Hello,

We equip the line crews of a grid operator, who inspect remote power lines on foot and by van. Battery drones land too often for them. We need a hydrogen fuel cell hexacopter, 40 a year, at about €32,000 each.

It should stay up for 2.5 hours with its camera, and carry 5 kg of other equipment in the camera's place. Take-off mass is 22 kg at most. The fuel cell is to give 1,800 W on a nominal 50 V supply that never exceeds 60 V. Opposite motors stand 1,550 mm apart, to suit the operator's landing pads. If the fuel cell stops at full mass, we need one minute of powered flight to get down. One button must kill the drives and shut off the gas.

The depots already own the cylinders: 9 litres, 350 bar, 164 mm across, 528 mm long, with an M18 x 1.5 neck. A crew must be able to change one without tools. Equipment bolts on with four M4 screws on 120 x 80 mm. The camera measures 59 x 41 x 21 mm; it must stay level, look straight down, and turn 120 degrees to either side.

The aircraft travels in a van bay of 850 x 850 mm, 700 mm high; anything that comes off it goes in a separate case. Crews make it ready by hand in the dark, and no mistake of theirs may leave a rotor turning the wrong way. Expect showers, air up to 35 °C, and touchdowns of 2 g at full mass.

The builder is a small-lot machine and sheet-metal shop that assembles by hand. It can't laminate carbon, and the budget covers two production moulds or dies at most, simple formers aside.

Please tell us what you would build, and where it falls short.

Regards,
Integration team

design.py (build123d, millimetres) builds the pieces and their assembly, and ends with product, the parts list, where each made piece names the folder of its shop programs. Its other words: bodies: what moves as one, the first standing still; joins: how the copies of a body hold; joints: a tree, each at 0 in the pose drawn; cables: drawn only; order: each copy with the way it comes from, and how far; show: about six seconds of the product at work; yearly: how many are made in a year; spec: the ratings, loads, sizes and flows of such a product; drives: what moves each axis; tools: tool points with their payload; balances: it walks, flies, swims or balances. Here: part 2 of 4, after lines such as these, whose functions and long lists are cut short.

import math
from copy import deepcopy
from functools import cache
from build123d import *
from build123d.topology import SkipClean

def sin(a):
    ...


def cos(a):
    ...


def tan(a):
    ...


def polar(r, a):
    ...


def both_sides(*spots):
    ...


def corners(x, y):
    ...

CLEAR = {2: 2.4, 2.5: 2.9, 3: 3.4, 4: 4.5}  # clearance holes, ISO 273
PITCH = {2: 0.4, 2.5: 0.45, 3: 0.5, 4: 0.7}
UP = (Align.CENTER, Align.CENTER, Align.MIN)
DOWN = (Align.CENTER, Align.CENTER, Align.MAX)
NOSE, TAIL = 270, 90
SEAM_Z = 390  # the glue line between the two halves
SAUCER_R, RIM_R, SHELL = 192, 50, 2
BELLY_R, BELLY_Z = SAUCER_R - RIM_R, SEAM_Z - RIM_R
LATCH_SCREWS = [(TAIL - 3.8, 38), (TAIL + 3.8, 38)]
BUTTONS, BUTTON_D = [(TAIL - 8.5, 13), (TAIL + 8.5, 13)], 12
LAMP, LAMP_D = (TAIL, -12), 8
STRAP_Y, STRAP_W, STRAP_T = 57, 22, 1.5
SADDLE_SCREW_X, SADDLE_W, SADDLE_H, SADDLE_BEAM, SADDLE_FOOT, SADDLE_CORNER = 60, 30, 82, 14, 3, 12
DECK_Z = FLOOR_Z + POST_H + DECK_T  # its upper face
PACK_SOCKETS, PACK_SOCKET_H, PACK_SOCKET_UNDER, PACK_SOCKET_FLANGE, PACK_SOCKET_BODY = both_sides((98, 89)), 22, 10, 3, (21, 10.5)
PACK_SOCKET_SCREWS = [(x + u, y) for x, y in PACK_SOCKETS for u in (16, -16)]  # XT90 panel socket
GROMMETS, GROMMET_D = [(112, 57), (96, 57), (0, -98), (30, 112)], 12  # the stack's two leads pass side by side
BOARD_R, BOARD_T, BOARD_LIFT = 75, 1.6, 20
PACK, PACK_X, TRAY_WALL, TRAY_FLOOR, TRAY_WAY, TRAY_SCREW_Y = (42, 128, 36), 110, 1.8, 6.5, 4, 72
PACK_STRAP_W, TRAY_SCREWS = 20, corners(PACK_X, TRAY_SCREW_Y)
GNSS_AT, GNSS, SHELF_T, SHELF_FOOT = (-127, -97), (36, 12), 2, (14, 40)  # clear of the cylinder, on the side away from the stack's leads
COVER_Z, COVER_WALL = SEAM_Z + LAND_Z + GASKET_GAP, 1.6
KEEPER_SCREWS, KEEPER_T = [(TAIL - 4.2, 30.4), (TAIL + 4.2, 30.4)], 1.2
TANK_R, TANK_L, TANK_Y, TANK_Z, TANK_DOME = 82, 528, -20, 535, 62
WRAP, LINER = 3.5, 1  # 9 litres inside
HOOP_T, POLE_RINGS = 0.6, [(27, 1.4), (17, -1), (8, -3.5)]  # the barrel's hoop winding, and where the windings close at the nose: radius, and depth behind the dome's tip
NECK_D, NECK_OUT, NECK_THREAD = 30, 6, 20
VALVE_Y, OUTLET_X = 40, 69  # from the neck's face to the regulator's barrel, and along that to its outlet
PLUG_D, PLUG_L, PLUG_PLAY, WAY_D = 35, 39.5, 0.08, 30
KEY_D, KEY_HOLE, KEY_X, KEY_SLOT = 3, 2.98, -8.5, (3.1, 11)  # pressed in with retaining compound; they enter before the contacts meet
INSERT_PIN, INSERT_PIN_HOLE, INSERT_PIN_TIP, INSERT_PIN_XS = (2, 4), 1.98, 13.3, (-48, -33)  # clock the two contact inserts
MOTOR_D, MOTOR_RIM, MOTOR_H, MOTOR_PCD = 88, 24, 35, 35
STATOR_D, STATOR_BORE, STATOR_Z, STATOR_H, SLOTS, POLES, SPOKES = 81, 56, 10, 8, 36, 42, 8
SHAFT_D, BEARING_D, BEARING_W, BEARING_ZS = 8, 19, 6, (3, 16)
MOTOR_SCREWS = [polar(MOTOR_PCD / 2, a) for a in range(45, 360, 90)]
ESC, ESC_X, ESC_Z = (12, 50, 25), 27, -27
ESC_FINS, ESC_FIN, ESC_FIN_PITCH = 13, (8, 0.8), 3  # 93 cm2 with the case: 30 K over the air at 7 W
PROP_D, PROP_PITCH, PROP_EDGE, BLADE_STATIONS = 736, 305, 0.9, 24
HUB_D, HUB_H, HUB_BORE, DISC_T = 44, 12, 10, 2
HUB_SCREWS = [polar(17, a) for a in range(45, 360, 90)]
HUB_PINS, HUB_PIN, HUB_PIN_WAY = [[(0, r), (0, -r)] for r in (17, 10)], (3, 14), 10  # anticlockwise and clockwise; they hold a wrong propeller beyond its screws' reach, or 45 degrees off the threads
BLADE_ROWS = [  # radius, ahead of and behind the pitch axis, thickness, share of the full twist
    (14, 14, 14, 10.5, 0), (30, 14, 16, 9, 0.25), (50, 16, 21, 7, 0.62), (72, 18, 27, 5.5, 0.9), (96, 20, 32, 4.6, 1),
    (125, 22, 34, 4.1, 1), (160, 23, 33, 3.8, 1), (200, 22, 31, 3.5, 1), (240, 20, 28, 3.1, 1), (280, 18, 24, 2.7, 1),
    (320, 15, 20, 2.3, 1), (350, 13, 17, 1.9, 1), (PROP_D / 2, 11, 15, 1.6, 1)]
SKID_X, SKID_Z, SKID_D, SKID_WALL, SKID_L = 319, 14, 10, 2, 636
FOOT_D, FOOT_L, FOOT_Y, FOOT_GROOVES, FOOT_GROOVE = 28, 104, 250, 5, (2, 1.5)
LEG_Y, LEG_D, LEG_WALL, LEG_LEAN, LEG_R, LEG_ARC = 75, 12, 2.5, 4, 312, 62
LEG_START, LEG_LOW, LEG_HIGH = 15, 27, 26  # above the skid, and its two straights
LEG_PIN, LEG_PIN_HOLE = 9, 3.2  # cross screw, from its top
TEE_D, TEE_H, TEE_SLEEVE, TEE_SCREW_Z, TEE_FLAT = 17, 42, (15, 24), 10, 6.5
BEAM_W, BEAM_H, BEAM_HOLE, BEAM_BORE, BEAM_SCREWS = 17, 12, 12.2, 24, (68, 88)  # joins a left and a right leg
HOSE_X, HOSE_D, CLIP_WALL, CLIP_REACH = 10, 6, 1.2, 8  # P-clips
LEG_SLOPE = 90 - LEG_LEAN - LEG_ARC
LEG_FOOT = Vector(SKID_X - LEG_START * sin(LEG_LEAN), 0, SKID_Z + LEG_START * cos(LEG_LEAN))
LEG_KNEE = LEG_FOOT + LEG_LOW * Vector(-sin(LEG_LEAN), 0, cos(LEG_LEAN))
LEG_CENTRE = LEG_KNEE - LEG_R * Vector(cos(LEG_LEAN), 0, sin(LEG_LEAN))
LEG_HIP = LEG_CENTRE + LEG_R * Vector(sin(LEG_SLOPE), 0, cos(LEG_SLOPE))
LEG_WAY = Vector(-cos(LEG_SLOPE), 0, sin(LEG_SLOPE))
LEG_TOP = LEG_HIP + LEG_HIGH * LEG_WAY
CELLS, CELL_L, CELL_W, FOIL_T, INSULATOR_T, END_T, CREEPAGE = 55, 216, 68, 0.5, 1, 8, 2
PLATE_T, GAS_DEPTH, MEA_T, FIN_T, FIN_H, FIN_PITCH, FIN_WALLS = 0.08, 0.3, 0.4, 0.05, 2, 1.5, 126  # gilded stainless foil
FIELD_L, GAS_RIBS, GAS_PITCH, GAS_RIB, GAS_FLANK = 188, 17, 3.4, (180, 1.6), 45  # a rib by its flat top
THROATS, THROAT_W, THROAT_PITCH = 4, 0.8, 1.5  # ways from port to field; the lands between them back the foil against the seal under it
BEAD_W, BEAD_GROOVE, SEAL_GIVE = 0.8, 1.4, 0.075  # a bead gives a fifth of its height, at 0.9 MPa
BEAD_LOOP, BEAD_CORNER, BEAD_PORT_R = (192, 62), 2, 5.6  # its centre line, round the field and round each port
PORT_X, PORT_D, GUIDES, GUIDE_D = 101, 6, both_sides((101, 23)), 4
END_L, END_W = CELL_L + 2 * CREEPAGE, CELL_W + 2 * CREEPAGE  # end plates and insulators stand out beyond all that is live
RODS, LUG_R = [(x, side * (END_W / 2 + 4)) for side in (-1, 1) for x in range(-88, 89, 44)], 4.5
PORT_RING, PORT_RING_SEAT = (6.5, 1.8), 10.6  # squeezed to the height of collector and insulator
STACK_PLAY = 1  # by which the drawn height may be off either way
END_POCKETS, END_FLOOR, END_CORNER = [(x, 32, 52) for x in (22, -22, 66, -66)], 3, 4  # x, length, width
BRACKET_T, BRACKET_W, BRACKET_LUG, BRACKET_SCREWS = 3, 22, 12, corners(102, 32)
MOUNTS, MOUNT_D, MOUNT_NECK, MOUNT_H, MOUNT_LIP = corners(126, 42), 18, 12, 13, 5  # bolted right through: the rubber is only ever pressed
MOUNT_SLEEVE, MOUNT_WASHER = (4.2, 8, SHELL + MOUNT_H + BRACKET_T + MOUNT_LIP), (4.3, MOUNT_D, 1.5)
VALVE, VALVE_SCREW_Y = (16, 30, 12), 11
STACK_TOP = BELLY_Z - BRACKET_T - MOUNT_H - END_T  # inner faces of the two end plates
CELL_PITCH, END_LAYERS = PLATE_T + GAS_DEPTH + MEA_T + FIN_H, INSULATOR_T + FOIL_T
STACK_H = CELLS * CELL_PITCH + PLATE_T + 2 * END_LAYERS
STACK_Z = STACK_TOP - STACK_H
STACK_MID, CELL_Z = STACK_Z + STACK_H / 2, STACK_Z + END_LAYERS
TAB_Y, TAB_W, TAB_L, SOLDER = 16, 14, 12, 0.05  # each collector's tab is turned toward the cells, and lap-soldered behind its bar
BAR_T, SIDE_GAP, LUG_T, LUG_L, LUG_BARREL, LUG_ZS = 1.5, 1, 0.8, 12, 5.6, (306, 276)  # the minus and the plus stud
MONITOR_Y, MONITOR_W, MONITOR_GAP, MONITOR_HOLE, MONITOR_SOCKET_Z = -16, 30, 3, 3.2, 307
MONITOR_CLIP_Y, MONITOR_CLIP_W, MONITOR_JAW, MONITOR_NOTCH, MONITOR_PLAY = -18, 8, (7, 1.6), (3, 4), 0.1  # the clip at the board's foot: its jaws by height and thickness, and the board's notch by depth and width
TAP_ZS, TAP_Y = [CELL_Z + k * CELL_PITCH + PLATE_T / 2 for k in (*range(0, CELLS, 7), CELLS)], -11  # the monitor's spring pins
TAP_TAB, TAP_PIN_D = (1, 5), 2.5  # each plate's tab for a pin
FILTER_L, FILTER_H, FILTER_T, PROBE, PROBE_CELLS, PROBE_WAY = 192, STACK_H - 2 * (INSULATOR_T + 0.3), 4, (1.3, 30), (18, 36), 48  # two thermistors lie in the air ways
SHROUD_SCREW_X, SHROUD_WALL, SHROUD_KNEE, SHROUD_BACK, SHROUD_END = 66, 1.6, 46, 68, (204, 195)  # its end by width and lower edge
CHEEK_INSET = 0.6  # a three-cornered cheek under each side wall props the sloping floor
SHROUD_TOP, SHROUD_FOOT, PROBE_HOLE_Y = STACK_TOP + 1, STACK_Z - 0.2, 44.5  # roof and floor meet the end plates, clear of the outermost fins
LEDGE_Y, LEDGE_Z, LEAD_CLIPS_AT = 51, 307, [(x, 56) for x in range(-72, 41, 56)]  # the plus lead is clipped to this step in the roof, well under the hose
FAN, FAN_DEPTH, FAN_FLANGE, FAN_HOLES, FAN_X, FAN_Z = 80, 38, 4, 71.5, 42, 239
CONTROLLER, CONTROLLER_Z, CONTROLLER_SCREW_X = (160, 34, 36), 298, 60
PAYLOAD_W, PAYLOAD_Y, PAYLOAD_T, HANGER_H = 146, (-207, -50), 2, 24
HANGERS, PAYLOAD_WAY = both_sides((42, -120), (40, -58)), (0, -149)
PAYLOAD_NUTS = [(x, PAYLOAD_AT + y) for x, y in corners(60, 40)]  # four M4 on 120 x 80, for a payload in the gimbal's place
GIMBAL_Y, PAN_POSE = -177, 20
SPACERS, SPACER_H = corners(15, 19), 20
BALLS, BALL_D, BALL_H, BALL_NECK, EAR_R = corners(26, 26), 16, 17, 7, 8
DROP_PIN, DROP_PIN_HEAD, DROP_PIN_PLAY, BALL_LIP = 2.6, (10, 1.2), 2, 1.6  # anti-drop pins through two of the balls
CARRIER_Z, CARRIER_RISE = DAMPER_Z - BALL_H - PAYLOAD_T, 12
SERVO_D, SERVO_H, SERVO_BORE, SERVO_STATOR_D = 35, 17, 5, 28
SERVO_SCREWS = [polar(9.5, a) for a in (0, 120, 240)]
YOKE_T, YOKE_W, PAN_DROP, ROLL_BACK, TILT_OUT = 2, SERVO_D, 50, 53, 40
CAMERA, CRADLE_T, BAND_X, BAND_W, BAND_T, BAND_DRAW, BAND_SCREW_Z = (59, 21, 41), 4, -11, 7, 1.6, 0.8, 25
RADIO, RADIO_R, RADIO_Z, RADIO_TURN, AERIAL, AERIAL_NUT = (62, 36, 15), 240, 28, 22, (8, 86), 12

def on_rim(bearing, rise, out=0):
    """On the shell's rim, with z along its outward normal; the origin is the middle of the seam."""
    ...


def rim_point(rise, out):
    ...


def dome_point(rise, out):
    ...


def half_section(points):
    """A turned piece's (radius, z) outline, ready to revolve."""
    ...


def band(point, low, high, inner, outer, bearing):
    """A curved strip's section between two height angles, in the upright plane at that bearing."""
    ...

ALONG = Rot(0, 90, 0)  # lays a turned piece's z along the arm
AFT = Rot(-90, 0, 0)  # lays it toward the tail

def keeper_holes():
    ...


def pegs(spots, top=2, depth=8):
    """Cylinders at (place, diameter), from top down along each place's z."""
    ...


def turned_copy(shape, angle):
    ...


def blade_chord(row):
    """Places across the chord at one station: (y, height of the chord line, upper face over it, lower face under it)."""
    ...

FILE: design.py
def blade_rows():
    """Stations at even steps along the blade."""
    root, tip, rows = BLADE_ROWS[0][0], BLADE_ROWS[-1][0], []
    guide = [Edge.make_spline([(row[0], row[i]) for row in BLADE_ROWS], parameters=[row[0] for row in BLADE_ROWS]).geom_adaptor() for i in range(1, 5)]
    for k in range(BLADE_STATIONS + 1):
        r = root + (tip - root) * k / BLADE_STATIONS
        rows.append((r, *(curve.Value(r).Y() for curve in guide)))
    return rows


def aerofoil(row, hand):
    spots, steps = blade_chord(row), list(range(11))
    upper = [Vector(row[0], hand * y, z + over) for y, z, over, under in spots]
    lower = [Vector(row[0], hand * y, z - under) for y, z, over, under in spots][::-1]
    return Face(Wire([Edge.make_spline(upper, parameters=steps), Edge.make_line(upper[-1], lower[0]), Edge.make_spline(lower, parameters=steps), Edge.make_line(lower[-1], upper[0])]))


def propeller(hand):
    """Two blades on a hub; hand 1 lifts when it turns anticlockwise, seen from above."""
    with BuildPart() as blade:
        loft([aerofoil(row, hand) for row in blade_rows()])
    with BuildPart() as part:
        with BuildSketch(Plane.XY.offset(HUB_H / 2).rotated((0, 0, 90))):
            Circle(HUB_D / 2)
        extrude(amount=HUB_H / 2, both=True, taper=1)
        add([turned_copy(blade.part, a) for a in (0, 180)])
        Cylinder(HUB_BORE / 2, 3 * HUB_H, mode=Mode.SUBTRACT)
        with Locations(HUB_PINS[hand < 0]):
            Cylinder(CLEAR[3] / 2, 2 * HUB_PIN_WAY, mode=Mode.SUBTRACT)  # from below only
        with Locations(HUB_SCREWS):
            Cylinder(CLEAR[3] / 2, 3 * HUB_H, mode=Mode.SUBTRACT)
    return part.part


def make_propeller_ccw():
    return propeller(1)


def make_propeller_cw():
    return propeller(-1)


# ================================================================ Landing gear

def make_leg():
    middle = LEG_CENTRE + LEG_R * Vector(cos(LEG_LEAN + LEG_ARC / 2), 0, sin(LEG_LEAN + LEG_ARC / 2))
    with BuildPart() as part:
        with BuildLine() as path:
            Line(LEG_FOOT, LEG_KNEE)
            ThreePointArc(LEG_KNEE, middle, LEG_HIP)
            Line(LEG_HIP, LEG_TOP)
        with BuildSketch(Plane(LEG_FOOT, z_dir=LEG_KNEE - LEG_FOOT)):
            Circle(LEG_D / 2)
            Circle(LEG_D / 2 - LEG_WALL, mode=Mode.SUBTRACT)
        sweep(path=path.line)
        with Locations(Pos(LEG_TOP - LEG_PIN * LEG_WAY) * AFT):
            Cylinder(LEG_PIN_HOLE / 2, 2 * LEG_D, mode=Mode.SUBTRACT)
    return part.part


HOSE_CLIP_X = HOSE_X + CLIP_REACH


def leg_beam_outline():
    side, mouth = BEAM_W / 2 * Vector(sin(LEG_SLOPE), 0, cos(LEG_SLOPE)), LEG_TOP - BEAM_BORE * LEG_WAY
    high, low, heel = ((p.X, p.Z) for p in (mouth + side, mouth - side, LEG_TOP + 5 * LEG_WAY - side))
    half = [(heel[0] - 2, BELLY_Z - BEAM_H), heel, low, high, (high[0] - 5, BELLY_Z)]
    with BuildSketch() as sketch:
        Polygon(*half, *[(-x, z) for x, z in half[::-1]], align=None)
        fillet([sketch.vertices().sort_by_distance(corner)[0] for corner in both_sides(half[0])], 3.5)
    return sketch.sketch


def make_leg_beam():
    """Takes the legs' bending from side to side, so that the belly gets only their lift."""
    with BuildPart() as part:
        extrude(Plane.XZ * leg_beam_outline(), BEAM_W / 2, both=True)
        for turn in (Rot(0, 0, 0), Rot(0, 0, 180)):
            with Locations(turn * Location(Plane(LEG_TOP, z_dir=-LEG_WAY))):
                Cylinder(BEAM_HOLE / 2, BEAM_BORE + 1, align=UP, mode=Mode.SUBTRACT)
                Cone(0, BEAM_HOLE / 2, 0.3 * BEAM_HOLE, align=DOWN, mode=Mode.SUBTRACT)  # the drill's point
            with Locations(turn * Pos(LEG_TOP - LEG_PIN * LEG_WAY) * AFT):
                Cylinder(CLEAR[3] / 2, 2 * BEAM_W, mode=Mode.SUBTRACT)
            with Locations([turn * Pos(x, 0, BELLY_Z) for x in BEAM_SCREWS]):
                Cylinder(CLEAR[4] / 2, BEAM_H, align=DOWN, mode=Mode.SUBTRACT)
        with Locations((HOSE_CLIP_X, 0, BELLY_Z)):
            Cylinder(3 / 2, BEAM_H, align=DOWN, mode=Mode.SUBTRACT)
    return part.part


def make_tee():
    """Slit down to the skid's bore, so that one screw pinches both leg and skid."""
    with BuildPart() as part:
        Cylinder(TEE_SLEEVE[0] / 2, TEE_SLEEVE[1], rotation=(90, 0, 0))
        with Locations((0, 0, 3)):
            Cylinder(TEE_D / 2, TEE_H - 3, align=UP)
        chamfer(part.edges().sort_by(Axis.Z)[-1], 0.8)
        Cylinder(SKID_D / 2 + 0.05, 2 * TEE_SLEEVE[1], rotation=(90, 0, 0), mode=Mode.SUBTRACT)
        with Locations((0, 0, LEG_START)):
            Cylinder(LEG_D / 2 + 0.05, TEE_H, align=UP, mode=Mode.SUBTRACT)
        Box(1, 2 * TEE_SLEEVE[1], TEE_H, align=UP, mode=Mode.SUBTRACT)
        with Locations(Pos(0, 0, TEE_SCREW_Z) * ALONG):
            Cylinder(CLEAR[3] / 2, 2 * TEE_D, mode=Mode.SUBTRACT)
        with BuildSketch(Plane((TEE_FLAT, 0, TEE_SCREW_Z), z_dir=(1, 0, 0))):
            Circle(3.1)
        extrude(amount=5, mode=Mode.SUBTRACT)
        with BuildSketch(Plane((-TEE_FLAT, 0, TEE_SCREW_Z), x_dir=(0, 0, 1), z_dir=(-1, 0, 0))):
            RegularPolygon(2.9, 6, major_radius=False)
        extrude(amount=5, mode=Mode.SUBTRACT)
    return part.part


def make_skid():
    with BuildPart() as part:
        with BuildSketch():
            Circle(SKID_D / 2)
            Circle(SKID_D / 2 - SKID_WALL, mode=Mode.SUBTRACT)
        extrude(amount=SKID_L / 2, both=True)
    return part.part


FOOT_BORE = SKID_D - 0.5  # stretched over the skid
FOOT_GROOVE_ZS = [FOOT_L * (k + 1) / (FOOT_GROOVES + 1) for k in range(FOOT_GROOVES)]
FOOT_OUTSIDE = [(FOOT_D / 2 - 2, 0), (FOOT_D / 2, 2), (FOOT_D / 2, FOOT_L - 2), (FOOT_D / 2 - 2, FOOT_L)]


def make_foot():
    with BuildPart() as part:
        revolve(half_section([(FOOT_BORE / 2, 0), *FOOT_OUTSIDE, (FOOT_BORE / 2, FOOT_L)]), Axis.Z)
        with BuildSketch(Plane.XZ):
            with Locations([(FOOT_D / 2, z) for z in FOOT_GROOVE_ZS]):
                Rectangle(2 * FOOT_GROOVE[1], FOOT_GROOVE[0])
        revolve(axis=Axis.Z, mode=Mode.SUBTRACT)
    return part.part


# ================================================================ Fuel cell

ROD_HOLE, GUIDE_HOLE = CLEAR[3], GUIDE_D + 0.2
FIN_L, FIN_W = (FIN_WALLS - 1) * FIN_PITCH + FIN_T, CELL_W - 2


def cell_outline(port=PORT_D, size=(CELL_L, CELL_W)):
    """Every layer of the stack: two hydrogen ports and two holes for the guide rods."""
    with BuildSketch() as sketch:
        Rectangle(*size)
        with Locations(both_sides((PORT_X, 0))):
            Circle(port / 2, mode=Mode.SUBTRACT)
        with Locations(GUIDES):
            Circle(GUIDE_HOLE / 2, mode=Mode.SUBTRACT)
    return sketch.sketch


def make_cathode_plate():
    """The uppermost plate: flat foil, with a tab for the monitor's pin."""
    with BuildPart() as part:
        with BuildSketch():
            add(cell_outline())
            with Locations((CELL_L / 2, MONITOR_Y + TAP_Y)):
                Rectangle(2 * TAP_TAB[0], TAP_TAB[1])
        extrude(amount=PLATE_T)
    return part.part


def make_bipolar_plate():
    """The same with embossed ribs: they carry the current, and hydrogen runs between them from port to port."""
    with BuildPart() as ribs:
        with BuildSketch():
            with GridLocations(0, GAS_PITCH, 1, GAS_RIBS):
                SlotOverall(*(size + 2 * GAS_DEPTH * tan(GAS_FLANK) for size in GAS_RIB))
        extrude(amount=GAS_DEPTH, taper=GAS_FLANK)
    with BuildPart() as part:
        add(make_cathode_plate())
        with Locations((0, 0, PLATE_T)):
            add(ribs.part)
        add(ribs.part, mode=Mode.SUBTRACT)
    return part.part


def make_air_fin():
    """Folded foil between a membrane and the next plate; cooling and cathode air runs along y."""
    with BuildPart() as part:
        with BuildSketch(Plane.XZ):
            with Locations([(k * FIN_PITCH, FIN_H / 2) for k in range(FIN_WALLS)]):
                Rectangle(FIN_T, FIN_H)
            with Locations([((k + 0.5) * FIN_PITCH, FIN_T / 2 if k % 2 else FIN_H - FIN_T / 2) for k in range(FIN_WALLS - 1)]):
                Rectangle(FIN_PITCH, FIN_T)
        extrude(amount=-FIN_W)
    return part.part


FRAME_H = CELL_PITCH - PLATE_T


def bead_loop(width):
    """A strip along the hydrogen side's bead: round the field and both ports, and inside the guide rods."""
    with BuildSketch() as sketch:
        for side, mode in ((width / 2, Mode.ADD), (-width / 2, Mode.SUBTRACT)):
            with BuildSketch(mode=mode) as edge:
                RectangleRounded(*(size + 2 * side for size in BEAD_LOOP), BEAD_CORNER + side)
                SlotCenterToCenter(2 * PORT_X, 2 * (BEAD_PORT_R + side))
                fillet([edge.vertices().sort_by_distance(corner)[0] for corner in corners(BEAD_LOOP[0] / 2, BEAD_PORT_R)], BEAD_CORNER - side)
    return sketch.sketch


def bead_rings(width):
    """The same along the air side's beads, one round each port."""
    with BuildSketch() as sketch:
        with Locations(both_sides((PORT_X, 0))):
            Circle(BEAD_PORT_R + width / 2)
            Circle(BEAD_PORT_R - width / 2, mode=Mode.SUBTRACT)
    return sketch.sketch


def bead_keys():
    """Holes through the frame, by which the beads of its two sides hang together."""
    with BuildSketch() as sketch:
        with Locations(both_sides((PORT_X + BEAD_PORT_R, 0))):
            Circle(BEAD_W / 2 - 0.1)
    return sketch.sketch


def make_membrane():
    """Its stiff frame bridges the fin's 1.4 mm ways. The frame's thick ends set the cell's height, hold the beads in grooves, and locate fin and filter."""
    loop, rings, keys = bead_loop(BEAD_GROOVE), bead_rings(BEAD_GROOVE), bead_keys()
    with BuildPart() as part:
        with BuildSketch():
            add(cell_outline())
            with Locations(both_sides(((CELL_L + FILTER_L) / 4, -(CELL_W + END_W) / 4))):
                Rectangle((CELL_L - FILTER_L) / 2, CREEPAGE)
        extrude(amount=FRAME_H)
        with BuildSketch():
            Rectangle(FIELD_L, CELL_W)
            with GridLocations(0, THROAT_PITCH, 1, THROATS):
                Rectangle(2 * PORT_X, THROAT_W)
            add(loop)
        extrude(amount=GAS_DEPTH, mode=Mode.SUBTRACT)
        with Locations((0, 0, GAS_DEPTH + MEA_T)):
            Box(FIN_L + 0.4, FIN_W, FIN_H, align=UP, mode=Mode.SUBTRACT)
            Box(FIN_L - 2 * FIN_PITCH, CELL_W, FIN_H, align=UP, mode=Mode.SUBTRACT)
        extrude(Plane.XY.offset(FRAME_H) * rings, -GAS_DEPTH, mode=Mode.SUBTRACT)
        extrude(keys, FRAME_H, mode=Mode.SUBTRACT)
    return part.part


def make_cell_seal():
    """Narrow beads, moulded on the membrane's frame; they are drawn at their free height, into the plates that they press on."""
    loop, rings, keys = bead_loop(BEAD_W), bead_rings(BEAD_W), bead_keys()
    with BuildPart() as part:
        extrude(Plane.XY.offset(-SEAL_GIVE) * loop, GAS_DEPTH + SEAL_GIVE)
        extrude(keys, FRAME_H)
        extrude(Plane.XY.offset(FRAME_H - GAS_DEPTH) * rings, GAS_DEPTH + SEAL_GIVE)
    return part.part


def make_insulator():
    with BuildPart() as part:
        extrude(cell_outline(PORT_RING_SEAT, (END_L, END_W)), INSULATOR_T)
    return part.part


STACK_SIDE = END_L / 2 + SIDE_GAP  # the bars' inner faces
TAB_X = STACK_SIDE - SOLDER  # the tab's outer face


def make_collector():
    with BuildPart() as part:
        extrude(cell_outline(PORT_RING_SEAT), FOIL_T)
        with BuildSketch(Plane.XZ.offset(-TAB_Y)) as tab:
            Polygon((CELL_L / 2, 0), (TAB_X, 0), (TAB_X, TAB_L), (TAB_X - FOIL_T, TAB_L), (TAB_X - FOIL_T, FOIL_T), (CELL_L / 2, FOIL_T), align=None)
            fillet(tab.vertices().sort_by_distance((TAB_X, 0))[0], 2 * FOIL_T)
            fillet(tab.vertices().sort_by_distance((TAB_X - FOIL_T, FOIL_T))[0], FOIL_T)
        extrude(amount=TAB_W / 2, both=True)
    return part.part


def make_air_filter():
    """Open-cell foam over the air inlet; the front tie rods squeeze it by a quarter, and it is pinched to pull it out."""
    with BuildPart() as part:
        with BuildSketch():
            Rectangle(FILTER_L, FILTER_H)
        extrude(amount=FILTER_T)
    return part.part


def end_plate_outline(rounded=True):
    with BuildSketch() as sketch:
        Rectangle(END_L, END_W)
        with Locations([(x, 0) for x, y in RODS if y > 0]):
            SlotCenterToCenter(2 * RODS[-1][1], 2 * LUG_R, rotation=90)
        if rounded:
            fillet([v for v in sketch.vertices() if abs(abs(v.Y) - END_W / 2) < 0.01 and abs(v.X) < END_L / 2], 3.5)
    return sketch.sketch


# Tapped holes of both end plates, of the upper one, and of the base plate: mouth, way in, size, depth
BOTH_TAPS = ([((PORT_X, y, END_T), (0, 0, -1), 2.5, END_T) for y in (VALVE_SCREW_Y, -VALVE_SCREW_Y)]
             + [((x, y, END_T / 2), (0, -1, 0), 3, 7) for x, y in both_sides((SHROUD_SCREW_X, END_W / 2))])
END_TAPS = (BOTH_TAPS + [((x, y, END_T), (0, 0, -1), 4, END_T) for x, y in BRACKET_SCREWS]
            + [((x, y, END_T / 2), (-math.copysign(1, x), 0, 0), 3, 7) for x, y in [(END_L / 2, MONITOR_Y), *both_sides((END_L / 2, TAB_Y))]])
BASE_TAPS = BOTH_TAPS + [((x, y, END_T), (0, 0, -1), 3, END_T) for x, y in RODS] + [((-END_L / 2, MONITOR_CLIP_Y, END_T / 2), (1, 0, 0), 3, 7)]
END_PORT_D, TAP_RUN = 3, 1


def pocketed_plate(taps):
    """z = 0 lies on the stack."""
    with BuildPart() as part:
        extrude(end_plate_outline(), END_T)
        with BuildSketch(Plane.XY.offset(END_FLOOR)):
            for x, l, w in END_POCKETS:
                with Locations((x, 0)):
                    RectangleRounded(l, w, END_CORNER)
        extrude(amount=END_T, mode=Mode.SUBTRACT)
        with Locations((PORT_X, 0)):
            Cylinder(END_PORT_D / 2, END_T, align=UP, mode=Mode.SUBTRACT)
        with Locations(GUIDES):
            Cylinder(GUIDE_HOLE / 2, END_T, align=UP, mode=Mode.SUBTRACT)
        for at, way, d, depth in taps:
            with Locations(Plane(at, z_dir=way)):
                Cylinder(d / 2, depth, align=UP, mode=Mode.SUBTRACT)
                if depth < END_T:
                    Cylinder((d - PITCH[d]) / 2, depth + TAP_RUN, align=UP, mode=Mode.SUBTRACT)
    return part.part


def make_end_plate():
    """The upper one: the tie rods pass through its lugs to their nuts."""
    with BuildPart() as part:
        add(pocketed_plate(END_TAPS))
        with Locations(RODS):
            Cylinder(ROD_HOLE / 2, END_T, align=UP, mode=Mode.SUBTRACT)
    return part.part


def make_base_plate():
    """The lower one: its lugs are tapped, so that nothing stands out under them."""
    return pocketed_plate(BASE_TAPS)


SLEEVE_D, SLEEVE_WALL, SLEEVE_L = 6, 1.4, STACK_H - 2 * STACK_PLAY


def make_rod_sleeve():
    with BuildPart() as part:
        with BuildSketch():
            Circle(SLEEVE_D / 2)
            Circle(SLEEVE_D / 2 - SLEEVE_WALL, mode=Mode.SUBTRACT)
        extrude(amount=SLEEVE_L)
    return part.part


BAR_SCREW_Z, BAR_OVER, BAR_STUD_HOLE = STACK_TOP + END_T / 2, 5, 3
BAR_FEET = (CELL_Z, LUG_ZS[1] - TAB_W / 2)  # where the minus and the plus bar end
STACK_SLOT = (CLEAR[3] + 2 * STACK_PLAY, CLEAR[3])


def flat_bar(pole, slotted):
    """x runs down from its screw in the upper end plate."""
    with BuildPart() as part:
        with BuildSketch():
            with Locations((-BAR_OVER, 0)):
                Rectangle(BAR_OVER + BAR_SCREW_Z - BAR_FEET[pole], TAB_W, align=(Align.MIN, Align.CENTER))
            if slotted:
                SlotOverall(*STACK_SLOT, mode=Mode.SUBTRACT)
            else:
                Circle(CLEAR[3] / 2, mode=Mode.SUBTRACT)
            with Locations((BAR_SCREW_Z - LUG_ZS[pole], 0)):
                Circle(BAR_STUD_HOLE / 2, mode=Mode.SUBTRACT)
        extrude(amount=BAR_T)
    return part.part


def make_bus_bar():
    """Brings the minus pole up the stack's side; its slot takes up the scatter of the stack's height."""
    return flat_bar(0, slotted=True)


def make_plus_bar():
    return flat_bar(1, slotted=False)


def make_bar_liner():
    """Lies behind the bus bar from the collector's tab upward, and stands out beside and beyond it."""
    with BuildPart() as part:
        with BuildSketch():
            with Locations((-BAR_OVER - CREEPAGE, 0)):
                Rectangle(BAR_OVER + CREEPAGE + BAR_SCREW_Z - CELL_Z - TAB_L, TAB_W + 2 * CREEPAGE, align=(Align.MIN, Align.CENTER))
            SlotOverall(*STACK_SLOT, mode=Mode.SUBTRACT)
        extrude(amount=SIDE_GAP)
    return part.part


MONITOR_SCREW_Z = STACK_TOP + END_T / 2
MONITOR_ENDS = (0.1 - END_T / 2, MONITOR_SCREW_Z - STACK_Z)


def make_cell_monitor():
    """x runs down the stack from its screw; the notch in its foot rides on the clip's web."""
    with BuildPart() as part:
        with BuildSketch():
            with Locations((sum(MONITOR_ENDS) / 2, 0)):
                Rectangle(MONITOR_ENDS[1] - MONITOR_ENDS[0], MONITOR_W)
            Circle(MONITOR_HOLE / 2, mode=Mode.SUBTRACT)
            with Locations((MONITOR_ENDS[1], MONITOR_CLIP_Y - MONITOR_Y)):
                SlotOverall(2 * MONITOR_NOTCH[0], MONITOR_NOTCH[1], mode=Mode.SUBTRACT)
        extrude(amount=BOARD_T)
    return part.part


def make_monitor_clip():
    """On the base plate's edge; x runs down from its screw. The board's foot slides between its jaws by the scatter of the stack's height."""
    (depth, width), (high, jaw), seat = MONITOR_NOTCH, MONITOR_JAW, STACK_PLAY - END_T / 2
    with BuildPart() as part:
        with BuildSketch():
            with Locations((seat, 0)):
                Rectangle(END_T - STACK_PLAY, MONITOR_CLIP_W, align=(Align.MIN, Align.CENTER))
            Circle(CLEAR[3] / 2, mode=Mode.SUBTRACT)
        extrude(amount=MONITOR_GAP + BOARD_T)
        with BuildSketch():
            with Locations((seat, 0)):
                Rectangle(high, MONITOR_CLIP_W, align=(Align.MAX, Align.CENTER))
        extrude(amount=MONITOR_GAP + BOARD_T + jaw)
        with BuildSketch(Plane.XY.offset(MONITOR_GAP - MONITOR_PLAY)):
            with Locations((seat, 0)):
                Rectangle(high, MONITOR_CLIP_W, align=(Align.MAX, Align.CENTER))
                SlotOverall(2 * (depth - MONITOR_PLAY), width - 2 * MONITOR_PLAY, mode=Mode.SUBTRACT)
        extrude(amount=BOARD_T + MONITOR_PLAY, mode=Mode.SUBTRACT)
    return part.part

def make_stack_bracket():
    """A bar that holds two rubber mounts, with two lugs that lie on the upper end plate."""
    (x, y), (u, v) = MOUNTS[0], BRACKET_SCREWS[0]
    with BuildPart() as part:
        with BuildSketch():
            with Locations((x + 1, 0)):
                RectangleRounded(BRACKET_W + 2, 2 * y + BRACKET_W, 10)
            with Locations(((x + u) / 2, v), ((x + u) / 2, -v)):
                SlotCenterToCenter(x - u, BRACKET_LUG)
            with Locations(MOUNTS[:2]):
                Circle(MOUNT_NECK / 2, mode=Mode.SUBTRACT)
            with Locations(BRACKET_SCREWS[:2]):
                Circle(CLEAR[4] / 2, mode=Mode.SUBTRACT)
        extrude(amount=BRACKET_T)
    return part.part


def duct(inset):
    """The shroud's outside; y runs aft from the stack's middle, z = 0 is the floor."""
    (width, foot), step = SHROUD_END, (LEDGE_Y - SHROUD_KNEE) / (SHROUD_BACK - SHROUD_KNEE)
    rows = [(CELL_W / 2 - inset, CELL_L, SHROUD_FOOT, SHROUD_TOP), (SHROUD_KNEE - inset / 2, CELL_L, SHROUD_FOOT, SHROUD_TOP),
            (LEDGE_Y - inset / 2, CELL_L + step * (width - CELL_L), SHROUD_FOOT + step * (foot - SHROUD_FOOT), LEDGE_Z), (SHROUD_BACK - 2 * inset, width, foot, LEDGE_Z)]
    with BuildPart() as part:
        for y, w, low, high in rows:
            with BuildSketch(Plane.XZ.offset(-y)):
                with Locations((0, (low + high) / 2)):
                    RectangleRounded(w - 2 * inset, high - low - 2 * inset, 4 - inset)
        loft(ruled=True)
    return part.part


FAN_SCREWS = [(side * FAN_X + x, FAN_Z + z) for side in (1, -1) for x, z in corners(FAN_HOLES / 2, FAN_HOLES / 2)]
SHROUD_SCREWS = both_sides((SHROUD_SCREW_X, STACK_TOP + END_T / 2), (SHROUD_SCREW_X, STACK_Z - END_T / 2))
SHROUD_EAR = 3


def make_shroud():
    with BuildPart() as part:
        add(duct(0))
        with BuildSketch(Plane.XY.offset(SHROUD_FOOT)):
            knee, heel = CELL_L / 2 - CHEEK_INSET, SHROUD_END[0] / 2 - CHEEK_INSET
            Polygon((knee, SHROUD_KNEE), (heel, SHROUD_BACK), (heel - SHROUD_WALL, SHROUD_BACK), (knee - SHROUD_WALL, SHROUD_KNEE), align=None)
            mirror(about=Plane.YZ)
        extrude(amount=FAN_Z - SHROUD_FOOT)
        with BuildSketch(Plane.XZ.offset(-END_W / 2)):
            with Locations(SHROUD_SCREWS):
                RectangleRounded(20, END_T + 5, 1)
                Circle(CLEAR[3] / 2, mode=Mode.SUBTRACT)
            with Locations(SHROUD_SCREWS[1::2]):
                SlotOverall(*STACK_SLOT, rotation=90, mode=Mode.SUBTRACT)
        extrude(amount=-SHROUD_EAR)
        add(duct(SHROUD_WALL), mode=Mode.SUBTRACT)
        with BuildSketch(Plane.XZ.offset(-SHROUD_BACK)):
            with Locations(both_sides((FAN_X, FAN_Z))):
                Circle(FAN / 2 - 2)
            with Locations(FAN_SCREWS + both_sides((CONTROLLER_SCREW_X, CONTROLLER_Z))):
                Circle(CLEAR[4] / 2)
        extrude(amount=2 * SHROUD_WALL, mode=Mode.SUBTRACT)
        with Locations((0, 0, STACK_TOP - END_LAYERS), (0, 0, CELL_Z + STACK_PLAY - END_T)):
            Box(END_L, END_W, END_T, align=UP, mode=Mode.SUBTRACT)  # round the insulators and end plates
        with BuildSketch():  # for the rear tie rods and their lugs
            with Locations([(x, END_W / 2) for x, y in RODS if y > 0]):
                SlotCenterToCenter(2 * RODS[-1][1] - END_W, 2 * LUG_R + 0.8, rotation=90)
                Rectangle(2 * LUG_R + 7.4, 5)
        extrude(amount=BELLY_Z, mode=Mode.SUBTRACT)
        with Locations([(x, y, LEDGE_Z) for x, y in LEAD_CLIPS_AT]):
            Cylinder(CLEAR[3] / 2, 3 * SHROUD_WALL, mode=Mode.SUBTRACT)
        with Locations((-CELL_L / 2, PROBE_HOLE_Y, STACK_MID)):
            Cylinder(2.5, 3 * SHROUD_WALL, rotation=(0, 90, 0), mode=Mode.SUBTRACT)  # for the thermistors' leads
    return part.part


# ================================================================ Payload plate and gimbal

def make_payload_plate():
    with BuildPart() as part:
        with BuildSketch():
            with Locations((0, sum(PAYLOAD_Y) / 2)):
                RectangleRounded(PAYLOAD_W, PAYLOAD_Y[1] - PAYLOAD_Y[0], 2)
            with Locations(HANGERS):
                Circle(CLEAR[4] / 2, mode=Mode.SUBTRACT)
            with Locations([(x, GIMBAL_Y + y) for x, y in SPACERS]):
                Circle(CLEAR[3] / 2, mode=Mode.SUBTRACT)
            with Locations(PAYLOAD_NUTS):
                Circle(5.4 / 2, mode=Mode.SUBTRACT)
            with Locations(PAYLOAD_WAY):
                Circle(GROMMET_D / 2, mode=Mode.SUBTRACT)
        extrude(amount=PAYLOAD_T)
    return part.part


def spider(hub):
    """Four ears for the damper balls, round a hub of that radius."""
    with BuildSketch() as sketch:
        Circle(hub)
        with PolarLocations(0, 2, 45, 180):
            SlotCenterToCenter(2 * math.hypot(*BALLS[0]), 2 * EAR_R)
        fillet([v for v in sketch.vertices() if abs(math.hypot(v.X, v.Y) - hub) < 0.01 and abs(v.Y) > 1], 3)
        with Locations(BALLS):
            Circle(BALL_NECK / 2, mode=Mode.SUBTRACT)
    return sketch.sketch


def make_damper_plate():
    with BuildPart() as part:
        with BuildSketch():
            add(spider(26))
            Circle(14, mode=Mode.SUBTRACT)
            with Locations(SPACERS):
                Circle(CLEAR[3] / 2, mode=Mode.SUBTRACT)
        extrude(amount=PAYLOAD_T)
    return part.part


def servo_holes():
    """A gimbal motor's three screws and its cable way."""
    with BuildSketch() as sketch:
        Circle(SERVO_BORE / 2 + 0.5)
        with Locations(SERVO_SCREWS):
            Circle(CLEAR[2] / 2)
    return sketch.sketch


def make_pan_carrier():
    with BuildPart() as part:
        extrude(spider(SERVO_D / 2 + 5), PAYLOAD_T)
        Cylinder(SERVO_D / 2 + 3, CARRIER_RISE + YOKE_T, align=UP)
        chamfer(part.edges().sort_by(Axis.Z)[-1], 1)
        Cylinder(SERVO_D / 2 + 1, CARRIER_RISE, align=UP, mode=Mode.SUBTRACT)
        extrude(servo_holes(), 2 * CARRIER_RISE, mode=Mode.SUBTRACT)
    return part.part


def yoke(reach, drop):
    """A bent arm from one motor's rotor, on z = 0, to the next one's stator, on x = reach."""
    with BuildPart() as part:
        with BuildSketch(Plane.XZ) as sketch:
            Polygon((0, 0), (0, -YOKE_T), (reach, -YOKE_T), (reach, -drop), (reach + YOKE_T, -drop), (reach + YOKE_T, 0), align=None)
            fillet(sketch.vertices().sort_by_distance((reach + YOKE_T, 0))[0], 2 * YOKE_T)
            fillet(sketch.vertices().sort_by_distance((reach, -YOKE_T))[0], YOKE_T)
        extrude(amount=YOKE_W / 2, both=True)
        holes = servo_holes()
        for plane in (Plane.XY.offset(-YOKE_T), Plane((reach, 0, -drop), x_dir=(0, 0, -1), z_dir=(1, 0, 0))):
            with Locations(plane):
                Cylinder(YOKE_W / 2, YOKE_T, align=UP)
            extrude(plane * holes, YOKE_T, mode=Mode.SUBTRACT)
    return part.part


def make_pan_arm():
    return yoke(ROLL_BACK, PAN_DROP)


def make_roll_arm():
    return yoke(TILT_OUT, ROLL_BACK - SERVO_H)


CAMERA_BACK, CRADLE_BACK = CAMERA[1] / 2, 2.5
BAND_SEAT = CAMERA_BACK - 5.5  # the lugs' front


def make_camera_cradle():
    """The origin is where the three axes cross; x is the tilt axis."""
    side = TILT_OUT - SERVO_H - CRADLE_T
    with BuildPart() as part:
        with BuildSketch(Plane.YZ.offset(side)):
            Circle(SERVO_D / 2)
        extrude(amount=CRADLE_T)
        with BuildSketch(Plane.XZ.offset(-CAMERA_BACK)):
            with Locations(((side + CRADLE_T + BAND_X) / 2, 0)):
                Rectangle(side + CRADLE_T - BAND_X, 18)
            with Locations((BAND_X, 0)):
                Rectangle(BAND_W, 2 * BAND_SCREW_Z + 6)
        extrude(amount=-CRADLE_BACK)
        with Locations([(BAND_X, (BAND_SEAT + CAMERA_BACK) / 2, z) for z in (BAND_SCREW_Z, -BAND_SCREW_Z)]):
            Box(BAND_W, CAMERA_BACK - BAND_SEAT, 6)
            Cylinder(1.7 / 2, 20, rotation=(90, 0, 0), mode=Mode.SUBTRACT)
        plane = Plane(Pos(side + CRADLE_T, 0, 0) * Rot(0, -90, 0))
        extrude(plane * servo_holes(), CRADLE_T, mode=Mode.SUBTRACT)
        with BuildSketch(plane.offset(YOKE_T)):
            with Locations(SERVO_SCREWS):
                Circle(2.2)
        extrude(amount=CRADLE_T - YOKE_T, mode=Mode.SUBTRACT)
        with Locations((side + 0.3, 0, 0)):
            Box(4.6, SERVO_D, 2.4, align=(Align.CENTER, Align.MIN, Align.CENTER), mode=Mode.SUBTRACT)  # way for the sensor's lead
    return part.part


BAND_EAR = BAND_SEAT - BAND_DRAW - 2  # where the screws bear


def make_camera_band():
    high = CAMERA[2] / 2 + 0.1
    with BuildPart() as part:
        with BuildSketch(Plane.YZ.offset(BAND_X)):
            Polygon((-CAMERA_BACK, 0), (-CAMERA_BACK, high), (BAND_EAR + 2, high), (BAND_EAR + 2, BAND_SCREW_Z + 3), (BAND_EAR, BAND_SCREW_Z + 3),
                    (BAND_EAR, high + BAND_T), (-CAMERA_BACK - BAND_T + 1, high + BAND_T), (-CAMERA_BACK - BAND_T, high + BAND_T - 1), (-CAMERA_BACK - BAND_T, 0), align=None)
            mirror(about=Plane.XZ)
        extrude(amount=BAND_W / 2, both=True)
        with Locations([(BAND_X, BAND_EAR, z) for z in (BAND_SCREW_Z, -BAND_SCREW_Z)]):
            Cylinder(2.5 / 2, 6, rotation=(90, 0, 0), mode=Mode.SUBTRACT)
    return part.part


# ================================================================ Bought: motor 8108, 36 slots and 42 poles

def make_motor_base():
    top = BEARING_ZS[1] + BEARING_W
    with BuildPart() as part:
        revolve(half_section([(BEARING_D / 2, 0), (22, 0), (22, 6), (12, 6), (12, top), (BEARING_D / 2, top), (BEARING_D / 2, BEARING_ZS[1]), (8, BEARING_ZS[1]),
                              (8, BEARING_ZS[0] + BEARING_W), (BEARING_D / 2, BEARING_ZS[0] + BEARING_W)]), Axis.Z)
        with BuildSketch(Plane.XY.offset(STATOR_Z)):
            Circle(STATOR_BORE / 2)
            Circle(STATOR_BORE / 2 - 2, mode=Mode.SUBTRACT)
            with PolarLocations(19, 6, 30):
                Rectangle(16, 3)
        extrude(amount=STATOR_H)
        with Locations(MOTOR_SCREWS):
            Cylinder(2, 6, align=UP, mode=Mode.SUBTRACT)
    return part.part


def make_motor_stator():
    with BuildPart() as part:
        with BuildSketch(Plane.XY.offset(STATOR_Z)):
            Circle(STATOR_BORE / 2 + 2.5)
            Circle(STATOR_BORE / 2, mode=Mode.SUBTRACT)
            with PolarLocations(STATOR_D / 2 - 5.6, SLOTS):
                Rectangle(11, 2.6)
        extrude(amount=STATOR_H)
        with Locations((0, 0, STATOR_Z + STATOR_H / 2)):
            with PolarLocations(STATOR_D / 2 - 5.3, SLOTS):
                Box(8, 4.8, STATOR_H + 5)  # coils
    return part.part


def make_motor_bell():
    r, flange = MOTOR_D / 2, MOTOR_H - 5
    with BuildPart() as part:
        revolve(half_section([(r - 1.2, STATOR_Z - 3), (r, STATOR_Z - 3), (r, MOTOR_RIM), (r - 2.5, MOTOR_RIM), (r - 2.5, MOTOR_RIM - 2), (r - 1.2, MOTOR_RIM - 2)]), Axis.Z)
        revolve(half_section([(0, 0.5), (SHAFT_D / 2, 0.5), (SHAFT_D / 2, 2.1), (3.5, 2.1), (3.5, BEARING_ZS[0]), (SHAFT_D / 2, BEARING_ZS[0]), (SHAFT_D / 2, 22), (5.5, 22), (5.5, 23.5),
                              (13, 23.5), (13, flange), (HUB_D / 2 - 1, flange), (HUB_D / 2 - 1, MOTOR_H), (HUB_BORE / 2 - 0.1, MOTOR_H), (HUB_BORE / 2 - 0.1, MOTOR_H + 10), (0, MOTOR_H + 10)]), Axis.Z)
        with BuildPart(mode=Mode.PRIVATE) as spoke:
            extrude(half_section([(12, 25), (r - 2, MOTOR_RIM - 2), (r - 2, MOTOR_RIM), (12, 29.5)]), 1.3, both=True)
        add([turned_copy(spoke.part, 360 / SPOKES * (k + 0.5)) for k in range(SPOKES)])
        with Locations([(x, y, flange) for spots in HUB_PINS for x, y in spots]):
            Cylinder(KEY_HOLE / 2, 5, align=UP, mode=Mode.SUBTRACT)  # drilled for both hands
        with Locations([(x, y, flange) for x, y in HUB_SCREWS]):
            Cylinder(1.5, 5, align=UP, mode=Mode.SUBTRACT)
    return part.part


def make_motor_magnets():
    with BuildPart() as part:
        with BuildSketch(Plane.XY.offset(STATOR_Z - 1)):
            Circle(MOTOR_D / 2 - 1.2)
            Circle(STATOR_D / 2 + 0.4, mode=Mode.SUBTRACT)
            with PolarLocations(STATOR_D / 2 + 1, POLES):
                Rectangle(2, 1.2, mode=Mode.SUBTRACT)
        extrude(amount=STATOR_H + 2)
    return part.part


def make_ring(bore, outside, height):
    with BuildPart() as part:
        Cylinder(outside / 2, height, align=UP)
        Cylinder(bore / 2, height, align=UP, mode=Mode.SUBTRACT)
    return part.part


# ================================================================ Bought: arm contacts, cylinder and fittings

CONTACTS = [(0, 5.5, 4.5), (0, -5.5, 3.5)] + [(x, y, 1) for x in (-8, 8) for y in (-3, 0, 3)]  # two power pins of unlike size and six signal pins
INSERT_L = 12


def insert_keyway(start, end):
    """Slides over the pin in the socket's or the spigot's bore."""
    return Solid.make_box(3, INSERT_PIN[0] + 0.05, end - start, Plane((INSERT_PIN_TIP - 0.2, -(INSERT_PIN[0] + 0.05) / 2, start)))


def make_arm_plug():
    with BuildPart() as part:
        revolve(half_section([(0, -1), (16.5, -1), (16.5, 0), (WAY_D / 2 - 0.05, 0), (WAY_D / 2 - 0.05, INSERT_L), (0, INSERT_L)]), Axis.Z)
        for x, y, d in CONTACTS:
            with Locations((x, y, -1)):
                Cylinder(d / 2, 8, align=DOWN)
        add(insert_keyway(0, INSERT_L), mode=Mode.SUBTRACT)
    return part.part


def make_arm_receptacle():
    with BuildPart() as part:
        revolve(half_section([(0, -INSERT_L), (WAY_D / 2 - 0.05, -INSERT_L), (WAY_D / 2 - 0.05, 0), (16.5, 0), (16.5, 1), (0, 1)]), Axis.Z)
        for x, y, d in CONTACTS:
            with Locations((x, y, 1)):
                Cylinder(d / 2 + 0.05, 9, align=DOWN, mode=Mode.SUBTRACT)
                Cone(d / 2 + 0.05, d / 2 + 0.65, 0.9, align=DOWN, mode=Mode.SUBTRACT)  # leads the pin in
        add(insert_keyway(-INSERT_L, 0), mode=Mode.SUBTRACT)
    return part.part


def bottle(inset):
    r, dome_l, barrel = TANK_R - inset, TANK_DOME - inset, TANK_L / 2 - TANK_DOME
    with BuildPart() as part:
        with BuildSketch(Plane.XZ):
            with BuildLine():
                EllipticalCenterArc((0, barrel), r, dome_l, 0, arc_size=90)
                EllipticalCenterArc((0, -barrel), r, dome_l, 270, arc_size=90)
                Line((r, barrel), (r, -barrel))
                Line((0, barrel + dome_l), (0, -barrel - dome_l))
            make_face()
        revolve(axis=Axis.Z)
    return part.part


def make_cylinder_wrap():
    with BuildPart() as part:
        Cylinder(TANK_R, TANK_L - 2 * TANK_DOME)
        chamfer(part.edges().filter_by(GeomType.CIRCLE), HOOP_T / 2)
        add(bottle(HOOP_T))
        for r, depth in POLE_RINGS:
            with Locations((0, 0, depth - TANK_L / 2)):
                Cone(r - 3, r + 1, 4, align=UP)
        add(bottle(WRAP), mode=Mode.SUBTRACT)
        Cylinder(NECK_D / 2, TANK_L, align=UP, mode=Mode.SUBTRACT)
    return part.part


def make_cylinder_liner():
    with BuildPart() as part:
        add(bottle(WRAP + 0.1))
        add(bottle(WRAP + LINER), mode=Mode.SUBTRACT)
        Cylinder(NECK_D / 2, TANK_L, align=UP, mode=Mode.SUBTRACT)
    return part.part


def make_cylinder_boss():
    """The neck, M18 x 1.5; z = 0 is its face."""
    with BuildPart() as part:
        revolve(half_section([(9, 0), (NECK_D / 2, 0), (NECK_D / 2, -NECK_OUT - 8), (26, -NECK_OUT - 8.5), (26, -NECK_OUT - 10), (NECK_D / 2, -24), (9, -24)]), Axis.Z)
    return part.part


def make_regulator():
    """Shut-off valve, two-stage regulator, pressure sensor and, over the outlet, a solenoid valve in one; y is the neck's axis."""
    with BuildPart() as part:
        with BuildSketch(Plane.XZ):
            RegularPolygon(13.5, 6, major_radius=False)
        extrude(amount=-14)
        with Locations(AFT):
            Cylinder(9, NECK_THREAD, align=DOWN)
            Cylinder(11, VALVE_Y, align=UP)
            Cylinder(7, VALVE_Y + 32, align=UP)  # filling port
        with Locations(Pos(0, VALVE_Y, 0) * ALONG):
            for d, start, end in ((33, -20, 44), (26, 44, 58), (14, 58, 76), (20, 76, 98), (12, -30, -20), (32, -42, -30)):
                with Locations((0, 0, start)):
                    Cylinder(d / 2, end - start, align=UP)
        with Locations((OUTLET_X, VALVE_Y, 0)):
            Cylinder(5, 18, align=DOWN)  # push-in outlet for 6 mm tube
        with Locations((0, 18, 0)):
            Cylinder(7, 27, align=UP)  # pressure sensor
        with Locations(Pos(0, VALVE_Y, 0) * AFT):
            Cylinder(1.5, VALVE_Y + NECK_THREAD, align=DOWN, mode=Mode.SUBTRACT)
        with Locations(Pos(-1.5, VALVE_Y, 0) * ALONG):
            Cylinder(2, 73, align=UP, mode=Mode.SUBTRACT)
        with Locations((OUTLET_X, VALVE_Y, 0)):
            Cylinder(1.5, 18, align=DOWN, mode=Mode.SUBTRACT)
    return part.part


def make_cylinder_strap():
    """Hook-and-loop cinch strap, drawn tight; the origin is on the cylinder's axis."""
    low = DECK_Z + SADDLE_BEAM - TANK_Z
    with BuildSketch() as inside:
        Circle(TANK_R)
        Rectangle(2 * TANK_R, -low, align=(Align.CENTER, Align.MAX))
        fillet(inside.vertices().group_by(Axis.Y)[0], SADDLE_CORNER)
    with BuildPart() as part:
        with BuildSketch(Plane.XZ):
            add(inside.sketch)
            offset(amount=STRAP_T)
            for start, end, t in ((50, 120, 5), (36, 50, 3.2), (20, 31, 3.2)):  # the doubled tail and the loops at the ring
                with BuildLine():
                    CenterArc((0, 0), TANK_R + t, start, end - start)
                    Polyline(polar(TANK_R + t, end), (0, 0), polar(TANK_R + t, start))
                make_face()
            add(inside.sketch, mode=Mode.SUBTRACT)
        extrude(amount=STRAP_W / 2, both=True)
        with BuildSketch(Plane(Rot(0, 90 - 33.5, 0)).offset(TANK_R + 1)):
            RectangleRounded(14, STRAP_W + 7, 4)
            RectangleRounded(8, STRAP_W + 1, 1, mode=Mode.SUBTRACT)
        extrude(amount=3)
    return part.part


def make_battery_strap():
    with BuildPart() as part:
        with BuildSketch(Plane.XZ):
            with Locations((0, (PACK[2] + TRAY_FLOOR + TRAY_WAY) / 2)):
                RectangleRounded(PACK[0] + 2 * STRAP_T, PACK[2] + TRAY_FLOOR - TRAY_WAY + 2 * STRAP_T, STRAP_T)
                Rectangle(PACK[0], PACK[2] + TRAY_FLOOR - TRAY_WAY, mode=Mode.SUBTRACT)
        extrude(amount=PACK_STRAP_W / 2, both=True)
    return part.part


def make_latch():
    """Toggle latch, shut: base, lever and bail."""
    pivot, hook = rim_point(30, 5), dome_point(31.3, 2.8)
    with BuildPart() as part, SkipClean():
        revolve(band(rim_point, 30, 46, 0.05, 1.2, TAIL - 5), Axis.Z, 10)
        revolve(band(rim_point, 33, 43, 1, 6, TAIL - 1.6), Axis.Z, 3.2)
        revolve(band(rim_point, 4, 43, 4, 7, TAIL - 1.5), Axis.Z, 3)
        with BuildSketch(Plane((0, (pivot[0] + hook[0]) / 2, (pivot[1] + hook[1]) / 2), x_dir=(1, 0, 0), z_dir=(0, hook[1] - pivot[1], pivot[0] - hook[0]))):
            RectangleRounded(16, math.dist(pivot, hook) + 1.8, 3)
            RectangleRounded(12.4, math.dist(pivot, hook) - 1.8, 1.2, mode=Mode.SUBTRACT)
        extrude(amount=0.9, both=True)
        add(pegs([(on_rim(*at), 3.2) for at in LATCH_SCREWS]), mode=Mode.SUBTRACT)
    return part.part


def make_keeper():
    with BuildPart() as part, SkipClean():
        revolve(band(dome_point, 28.8, 32, 0.05, KEEPER_T, TAIL - 5.8), Axis.Z, 11.6)
        revolve(band(dome_point, 30.2, 30.95, 1, 5, TAIL - 1.6), Axis.Z, 3.2)
        add(pegs([(Pos(0, 0, COVER_Z - SEAM_Z) * place, d) for place, d in keeper_holes()]), mode=Mode.SUBTRACT)
    return part.part


def make_panel_button():
    with BuildPart() as part:
        revolve(half_section([(0, -20), (5, -20), (5, -12), (BUTTON_D / 2, -12), (BUTTON_D / 2, 0), (7.2, 0), (6.6, 1.6), (4.6, 1.6), (4.6, 1), (4.2, 1), (4.2, 2), (0, 2)]), Axis.Z)
    return part.part


def make_status_lamp():
    with BuildPart() as part:
        revolve(half_section([(0, -12), (LAMP_D / 2, -12), (LAMP_D / 2, 0), (9, 0), (8.4, 2.4), (6.5, 4.4), (3.5, 5.6), (0, 6)]), Axis.Z)
    return part.part


def make_charge_socket():
    """With its cap on."""
    with BuildPart() as part:
        revolve(half_section([(0, -16), (3, -16), (3, -12), (LAMP_D / 2, -12), (LAMP_D / 2, 0), (5.5, 0), (5.5, 3), (4.7, 3.8), (0, 3.8)]), Axis.Z)
    return part.part


def make_grommet():
    with BuildPart() as part:
        revolve(half_section([(4, -2), (7.5, -2), (7.5, 0), (GROMMET_D / 2, 0), (GROMMET_D / 2, SHELL), (7, SHELL), (5.5, SHELL + 2), (4, SHELL + 2)]), Axis.Z)
    return part.part


def make_cable_bush():
    with BuildPart() as part:
        body = SERVO_BORE / 2 + 0.7
        revolve(half_section([(2, 0.2), (body, 0.2), (body, YOKE_T), (4.5, YOKE_T), (4.2, YOKE_T + 0.8), (2, YOKE_T + 0.8)]), Axis.Z)
    return part.part


def make_skid_plug():
    with BuildPart() as part:
        stem = SKID_D / 2 - SKID_WALL + 0.25  # squeezed into the tube
        revolve(half_section([(0, -10), (stem - 0.7, -10), (stem, -9), (stem, 0), (SKID_D / 2, 0), (SKID_D / 2 - 0.5, 2), (3, 3), (0, 3)]), Axis.Z)
    return part.part


# ================================================================ Bought: electrics, fans and gimbal motors

def make_case(size, corner=3):
    """A boxed unit that stands on z = 0."""
    with BuildPart() as part:
        with BuildSketch():
            RectangleRounded(*size[:2], corner)
        extrude(amount=size[2])
        chamfer(part.edges().group_by(Axis.Z)[-1], corner / 3)
    return part.part


def make_speed_controller():
    """Potted in an aluminium case, with upright fins on its outer side."""
    with BuildPart() as part:
        add(make_case(ESC, 2))
        with BuildSketch():
            with Locations(((ESC[0] + ESC_FIN[0]) / 2, 0)):
                with GridLocations(0, ESC_FIN_PITCH, 1, ESC_FINS):
                    Rectangle(*ESC_FIN)
        extrude(amount=ESC[2] - 1)
    return part.part


def make_battery_connector():
    """XT90 panel socket with the pack's plug in it; z = 0 lies on the deck."""
    with BuildPart() as part:
        with BuildSketch():
            SlotOverall(41, 16)
            with GridLocations(math.dist(*PACK_SOCKET_SCREWS[:2]), 0, 2, 1):
                Circle(3.2 / 2, mode=Mode.SUBTRACT)
        extrude(amount=PACK_SOCKET_FLANGE)
        with BuildSketch(Plane.XY.offset(-PACK_SOCKET_UNDER)):
            RectangleRounded(*PACK_SOCKET_BODY, 2.5)
        extrude(amount=PACK_SOCKET_UNDER + PACK_SOCKET_H)
    return part.part


def make_satellite_receiver():
    with BuildPart() as part:
        Cylinder(GNSS[0] / 2, GNSS[1], align=UP)
        fillet(part.edges().sort_by(Axis.Z)[-1], 6)
    return part.part


def make_radio():
    with BuildPart() as part:
        add(make_case(RADIO))
        with BuildSketch(Plane.XY.offset(RADIO[2])):
            with GridLocations(0, 6, 1, 5):
                SlotOverall(RADIO[0] - 12, 2)
        extrude(amount=-0.8, mode=Mode.SUBTRACT)  # between the cooling ribs
        with BuildSketch(Plane(Pos(RADIO[0] / 2, 0, RADIO[2] / 2) * ALONG)):
            RegularPolygon(4, 6, major_radius=False)
        extrude(amount=AERIAL_NUT)
        with Locations(Pos(RADIO[0] / 2, 0, RADIO[2] / 2) * ALONG):
            Cylinder(3.2, 26, align=UP)
            with Locations((0, 0, 26)):
                Cylinder(AERIAL[0] / 2, AERIAL[1] - 26, align=UP)
        fillet(part.edges().sort_by(Axis.X)[-1], 3)
        with Locations((-RADIO[0] / 2, 0, RADIO[2] / 2)):
            Box(16, 14, 7)  # its plug
    return part.part


def make_stack_controller():
    with BuildPart() as part:
        add(make_case(CONTROLLER))
        with Locations(both_sides((CONTROLLER_SCREW_X, 0))):
            Cylinder(2, 8, align=UP, mode=Mode.SUBTRACT)
    return part.part


def make_gas_valve():
    """Solenoid valve that seals on the end plate's port; its push-in fitting points along -x."""
    with BuildPart() as part:
        with BuildSketch():
            RectangleRounded(*VALVE[:2], 2)
        extrude(amount=4)
        Box(VALVE[0], 2 * VALVE_SCREW_Y - 6, VALVE[2], align=UP)
        with Locations(Pos(0, 0, VALVE[2] / 2 + 1) * ALONG):
            Cylinder(4.8, 18, align=DOWN)
            Cylinder(1.5, 18, align=DOWN, mode=Mode.SUBTRACT)
        Cylinder(1.2, VALVE[2] / 2 + 2, align=UP, mode=Mode.SUBTRACT)
        with GridLocations(0, 2 * VALVE_SCREW_Y, 1, 2):
            Cylinder(CLEAR[2.5] / 2, 8, mode=Mode.SUBTRACT)
    return part.part


def make_rubber_mount():
    """z = 0 is the bracket's underside."""
    bore, r, neck = MOUNT_SLEEVE[1] / 2, MOUNT_D / 2, MOUNT_NECK / 2
    with BuildPart() as part:
        revolve(half_section([(bore, -MOUNT_LIP), (r - 1.5, -MOUNT_LIP), (r, 0), (neck, 0), (neck, BRACKET_T), (r, BRACKET_T), (r - 2, BRACKET_T + MOUNT_H), (bore, BRACKET_T + MOUNT_H)]), Axis.Z)
    return part.part


def make_fan_frame():
    with BuildPart() as part:
        with BuildSketch():
            RectangleRounded(FAN, FAN, 4)
        extrude(amount=FAN_FLANGE)
        with BuildSketch(Plane.XY.offset(FAN_DEPTH)):
            RectangleRounded(FAN, FAN, 4)
        extrude(amount=-FAN_FLANGE)
        Cylinder(FAN / 2 - 0.4, FAN_DEPTH, align=UP)
        Cylinder(FAN / 2 - 2, FAN_DEPTH, align=UP, mode=Mode.SUBTRACT)
        with BuildSketch(Plane.XY.offset(FAN_DEPTH)):
            Circle(32)
            Circle(30.5, mode=Mode.SUBTRACT)
            Circle(25)
            Circle(23.5, mode=Mode.SUBTRACT)
            Circle(18)
            with PolarLocations(0, 2, 45, 180):
                Rectangle(FAN, 3)
        extrude(amount=-3)
        with Locations((0, 0, 10)):
            Cylinder(15, FAN_DEPTH - 11, align=UP)  # stator
            Cylinder(2, 18, align=UP, mode=Mode.SUBTRACT)
        with Locations(corners(FAN_HOLES / 2, FAN_HOLES / 2)):
            Cylinder(CLEAR[4] / 2, FAN_DEPTH, align=UP, mode=Mode.SUBTRACT)
    return part.part


def make_fan_rotor():
    with BuildPart() as part:
        revolve(half_section([(0, 4), (16, 4), (18, 7), (18, 33), (15.5, 33), (15.5, 9.8), (1.97, 9.8), (1.97, 27.8), (0, 27.8)]), Axis.Z)
        with PolarLocations(0, 7):
            with Locations(Pos(26.4, 0, 20) * Rot(40, 0, 0)):
                Box(19, 1.2, 24)
    return part.part


def make_servo_stator():
    with BuildPart() as part:
        revolve(half_section([(SERVO_BORE / 2, 0), (SERVO_D / 2, 0), (SERVO_D / 2, 5), (SERVO_STATOR_D / 2, 5), (SERVO_STATOR_D / 2, 13), (4, 13), (4, 2), (SERVO_BORE / 2, 2)]), Axis.Z)
        with Locations(SERVO_SCREWS):
            Cylinder(1, 4, align=UP, mode=Mode.SUBTRACT)
    return part.part


def make_servo_rotor():
    bore = SERVO_STATOR_D / 2 + 0.3
    with BuildPart() as part:
        revolve(half_section([(SERVO_BORE / 2, 2.1), (3.97, 2.1), (3.97, 13.2), (bore, 13.2), (bore, 5.4), (SERVO_D / 2, 5.4), (SERVO_D / 2, SERVO_H - 0.6),
                              (SERVO_D / 2 - 0.6, SERVO_H), (SERVO_BORE / 2, SERVO_H)]), Axis.Z)
        with Locations([(x, y, SERVO_H) for x, y in SERVO_SCREWS]):
            Cylinder(1, 3.8, align=DOWN, mode=Mode.SUBTRACT)
    return part.part


def make_damper_ball():
    """Hollow; its lower neck grips an anti-drop pin."""
    neck, t, grip = BALL_NECK / 2, PAYLOAD_T, DROP_PIN / 2 - 0.1
    with BuildPart() as part:
        with BuildSketch(Plane.XZ):
            with BuildLine():
                ThreePointArc((neck + 1.5, 0), (BALL_D / 2, BALL_H / 2), (neck + 1.5, BALL_H))
                Polyline((neck + 1.5, BALL_H), (neck, BALL_H), (neck, BALL_H + t), (neck + 1, BALL_H + t), (neck, BALL_H + t + BALL_LIP), (2, BALL_H + t + BALL_LIP), (2, 1), (grip, 0),
                         (grip, -t - BALL_LIP), (neck, -t - BALL_LIP), (neck + 1, -t), (neck, -t), (neck, 0), (neck + 1.5, 0))
            make_face()
        revolve(axis=Axis.Z)
    return part.part


DROP_CAP_Z = BALL_H + 2 * (PAYLOAD_T + BALL_LIP) + DROP_PIN_PLAY
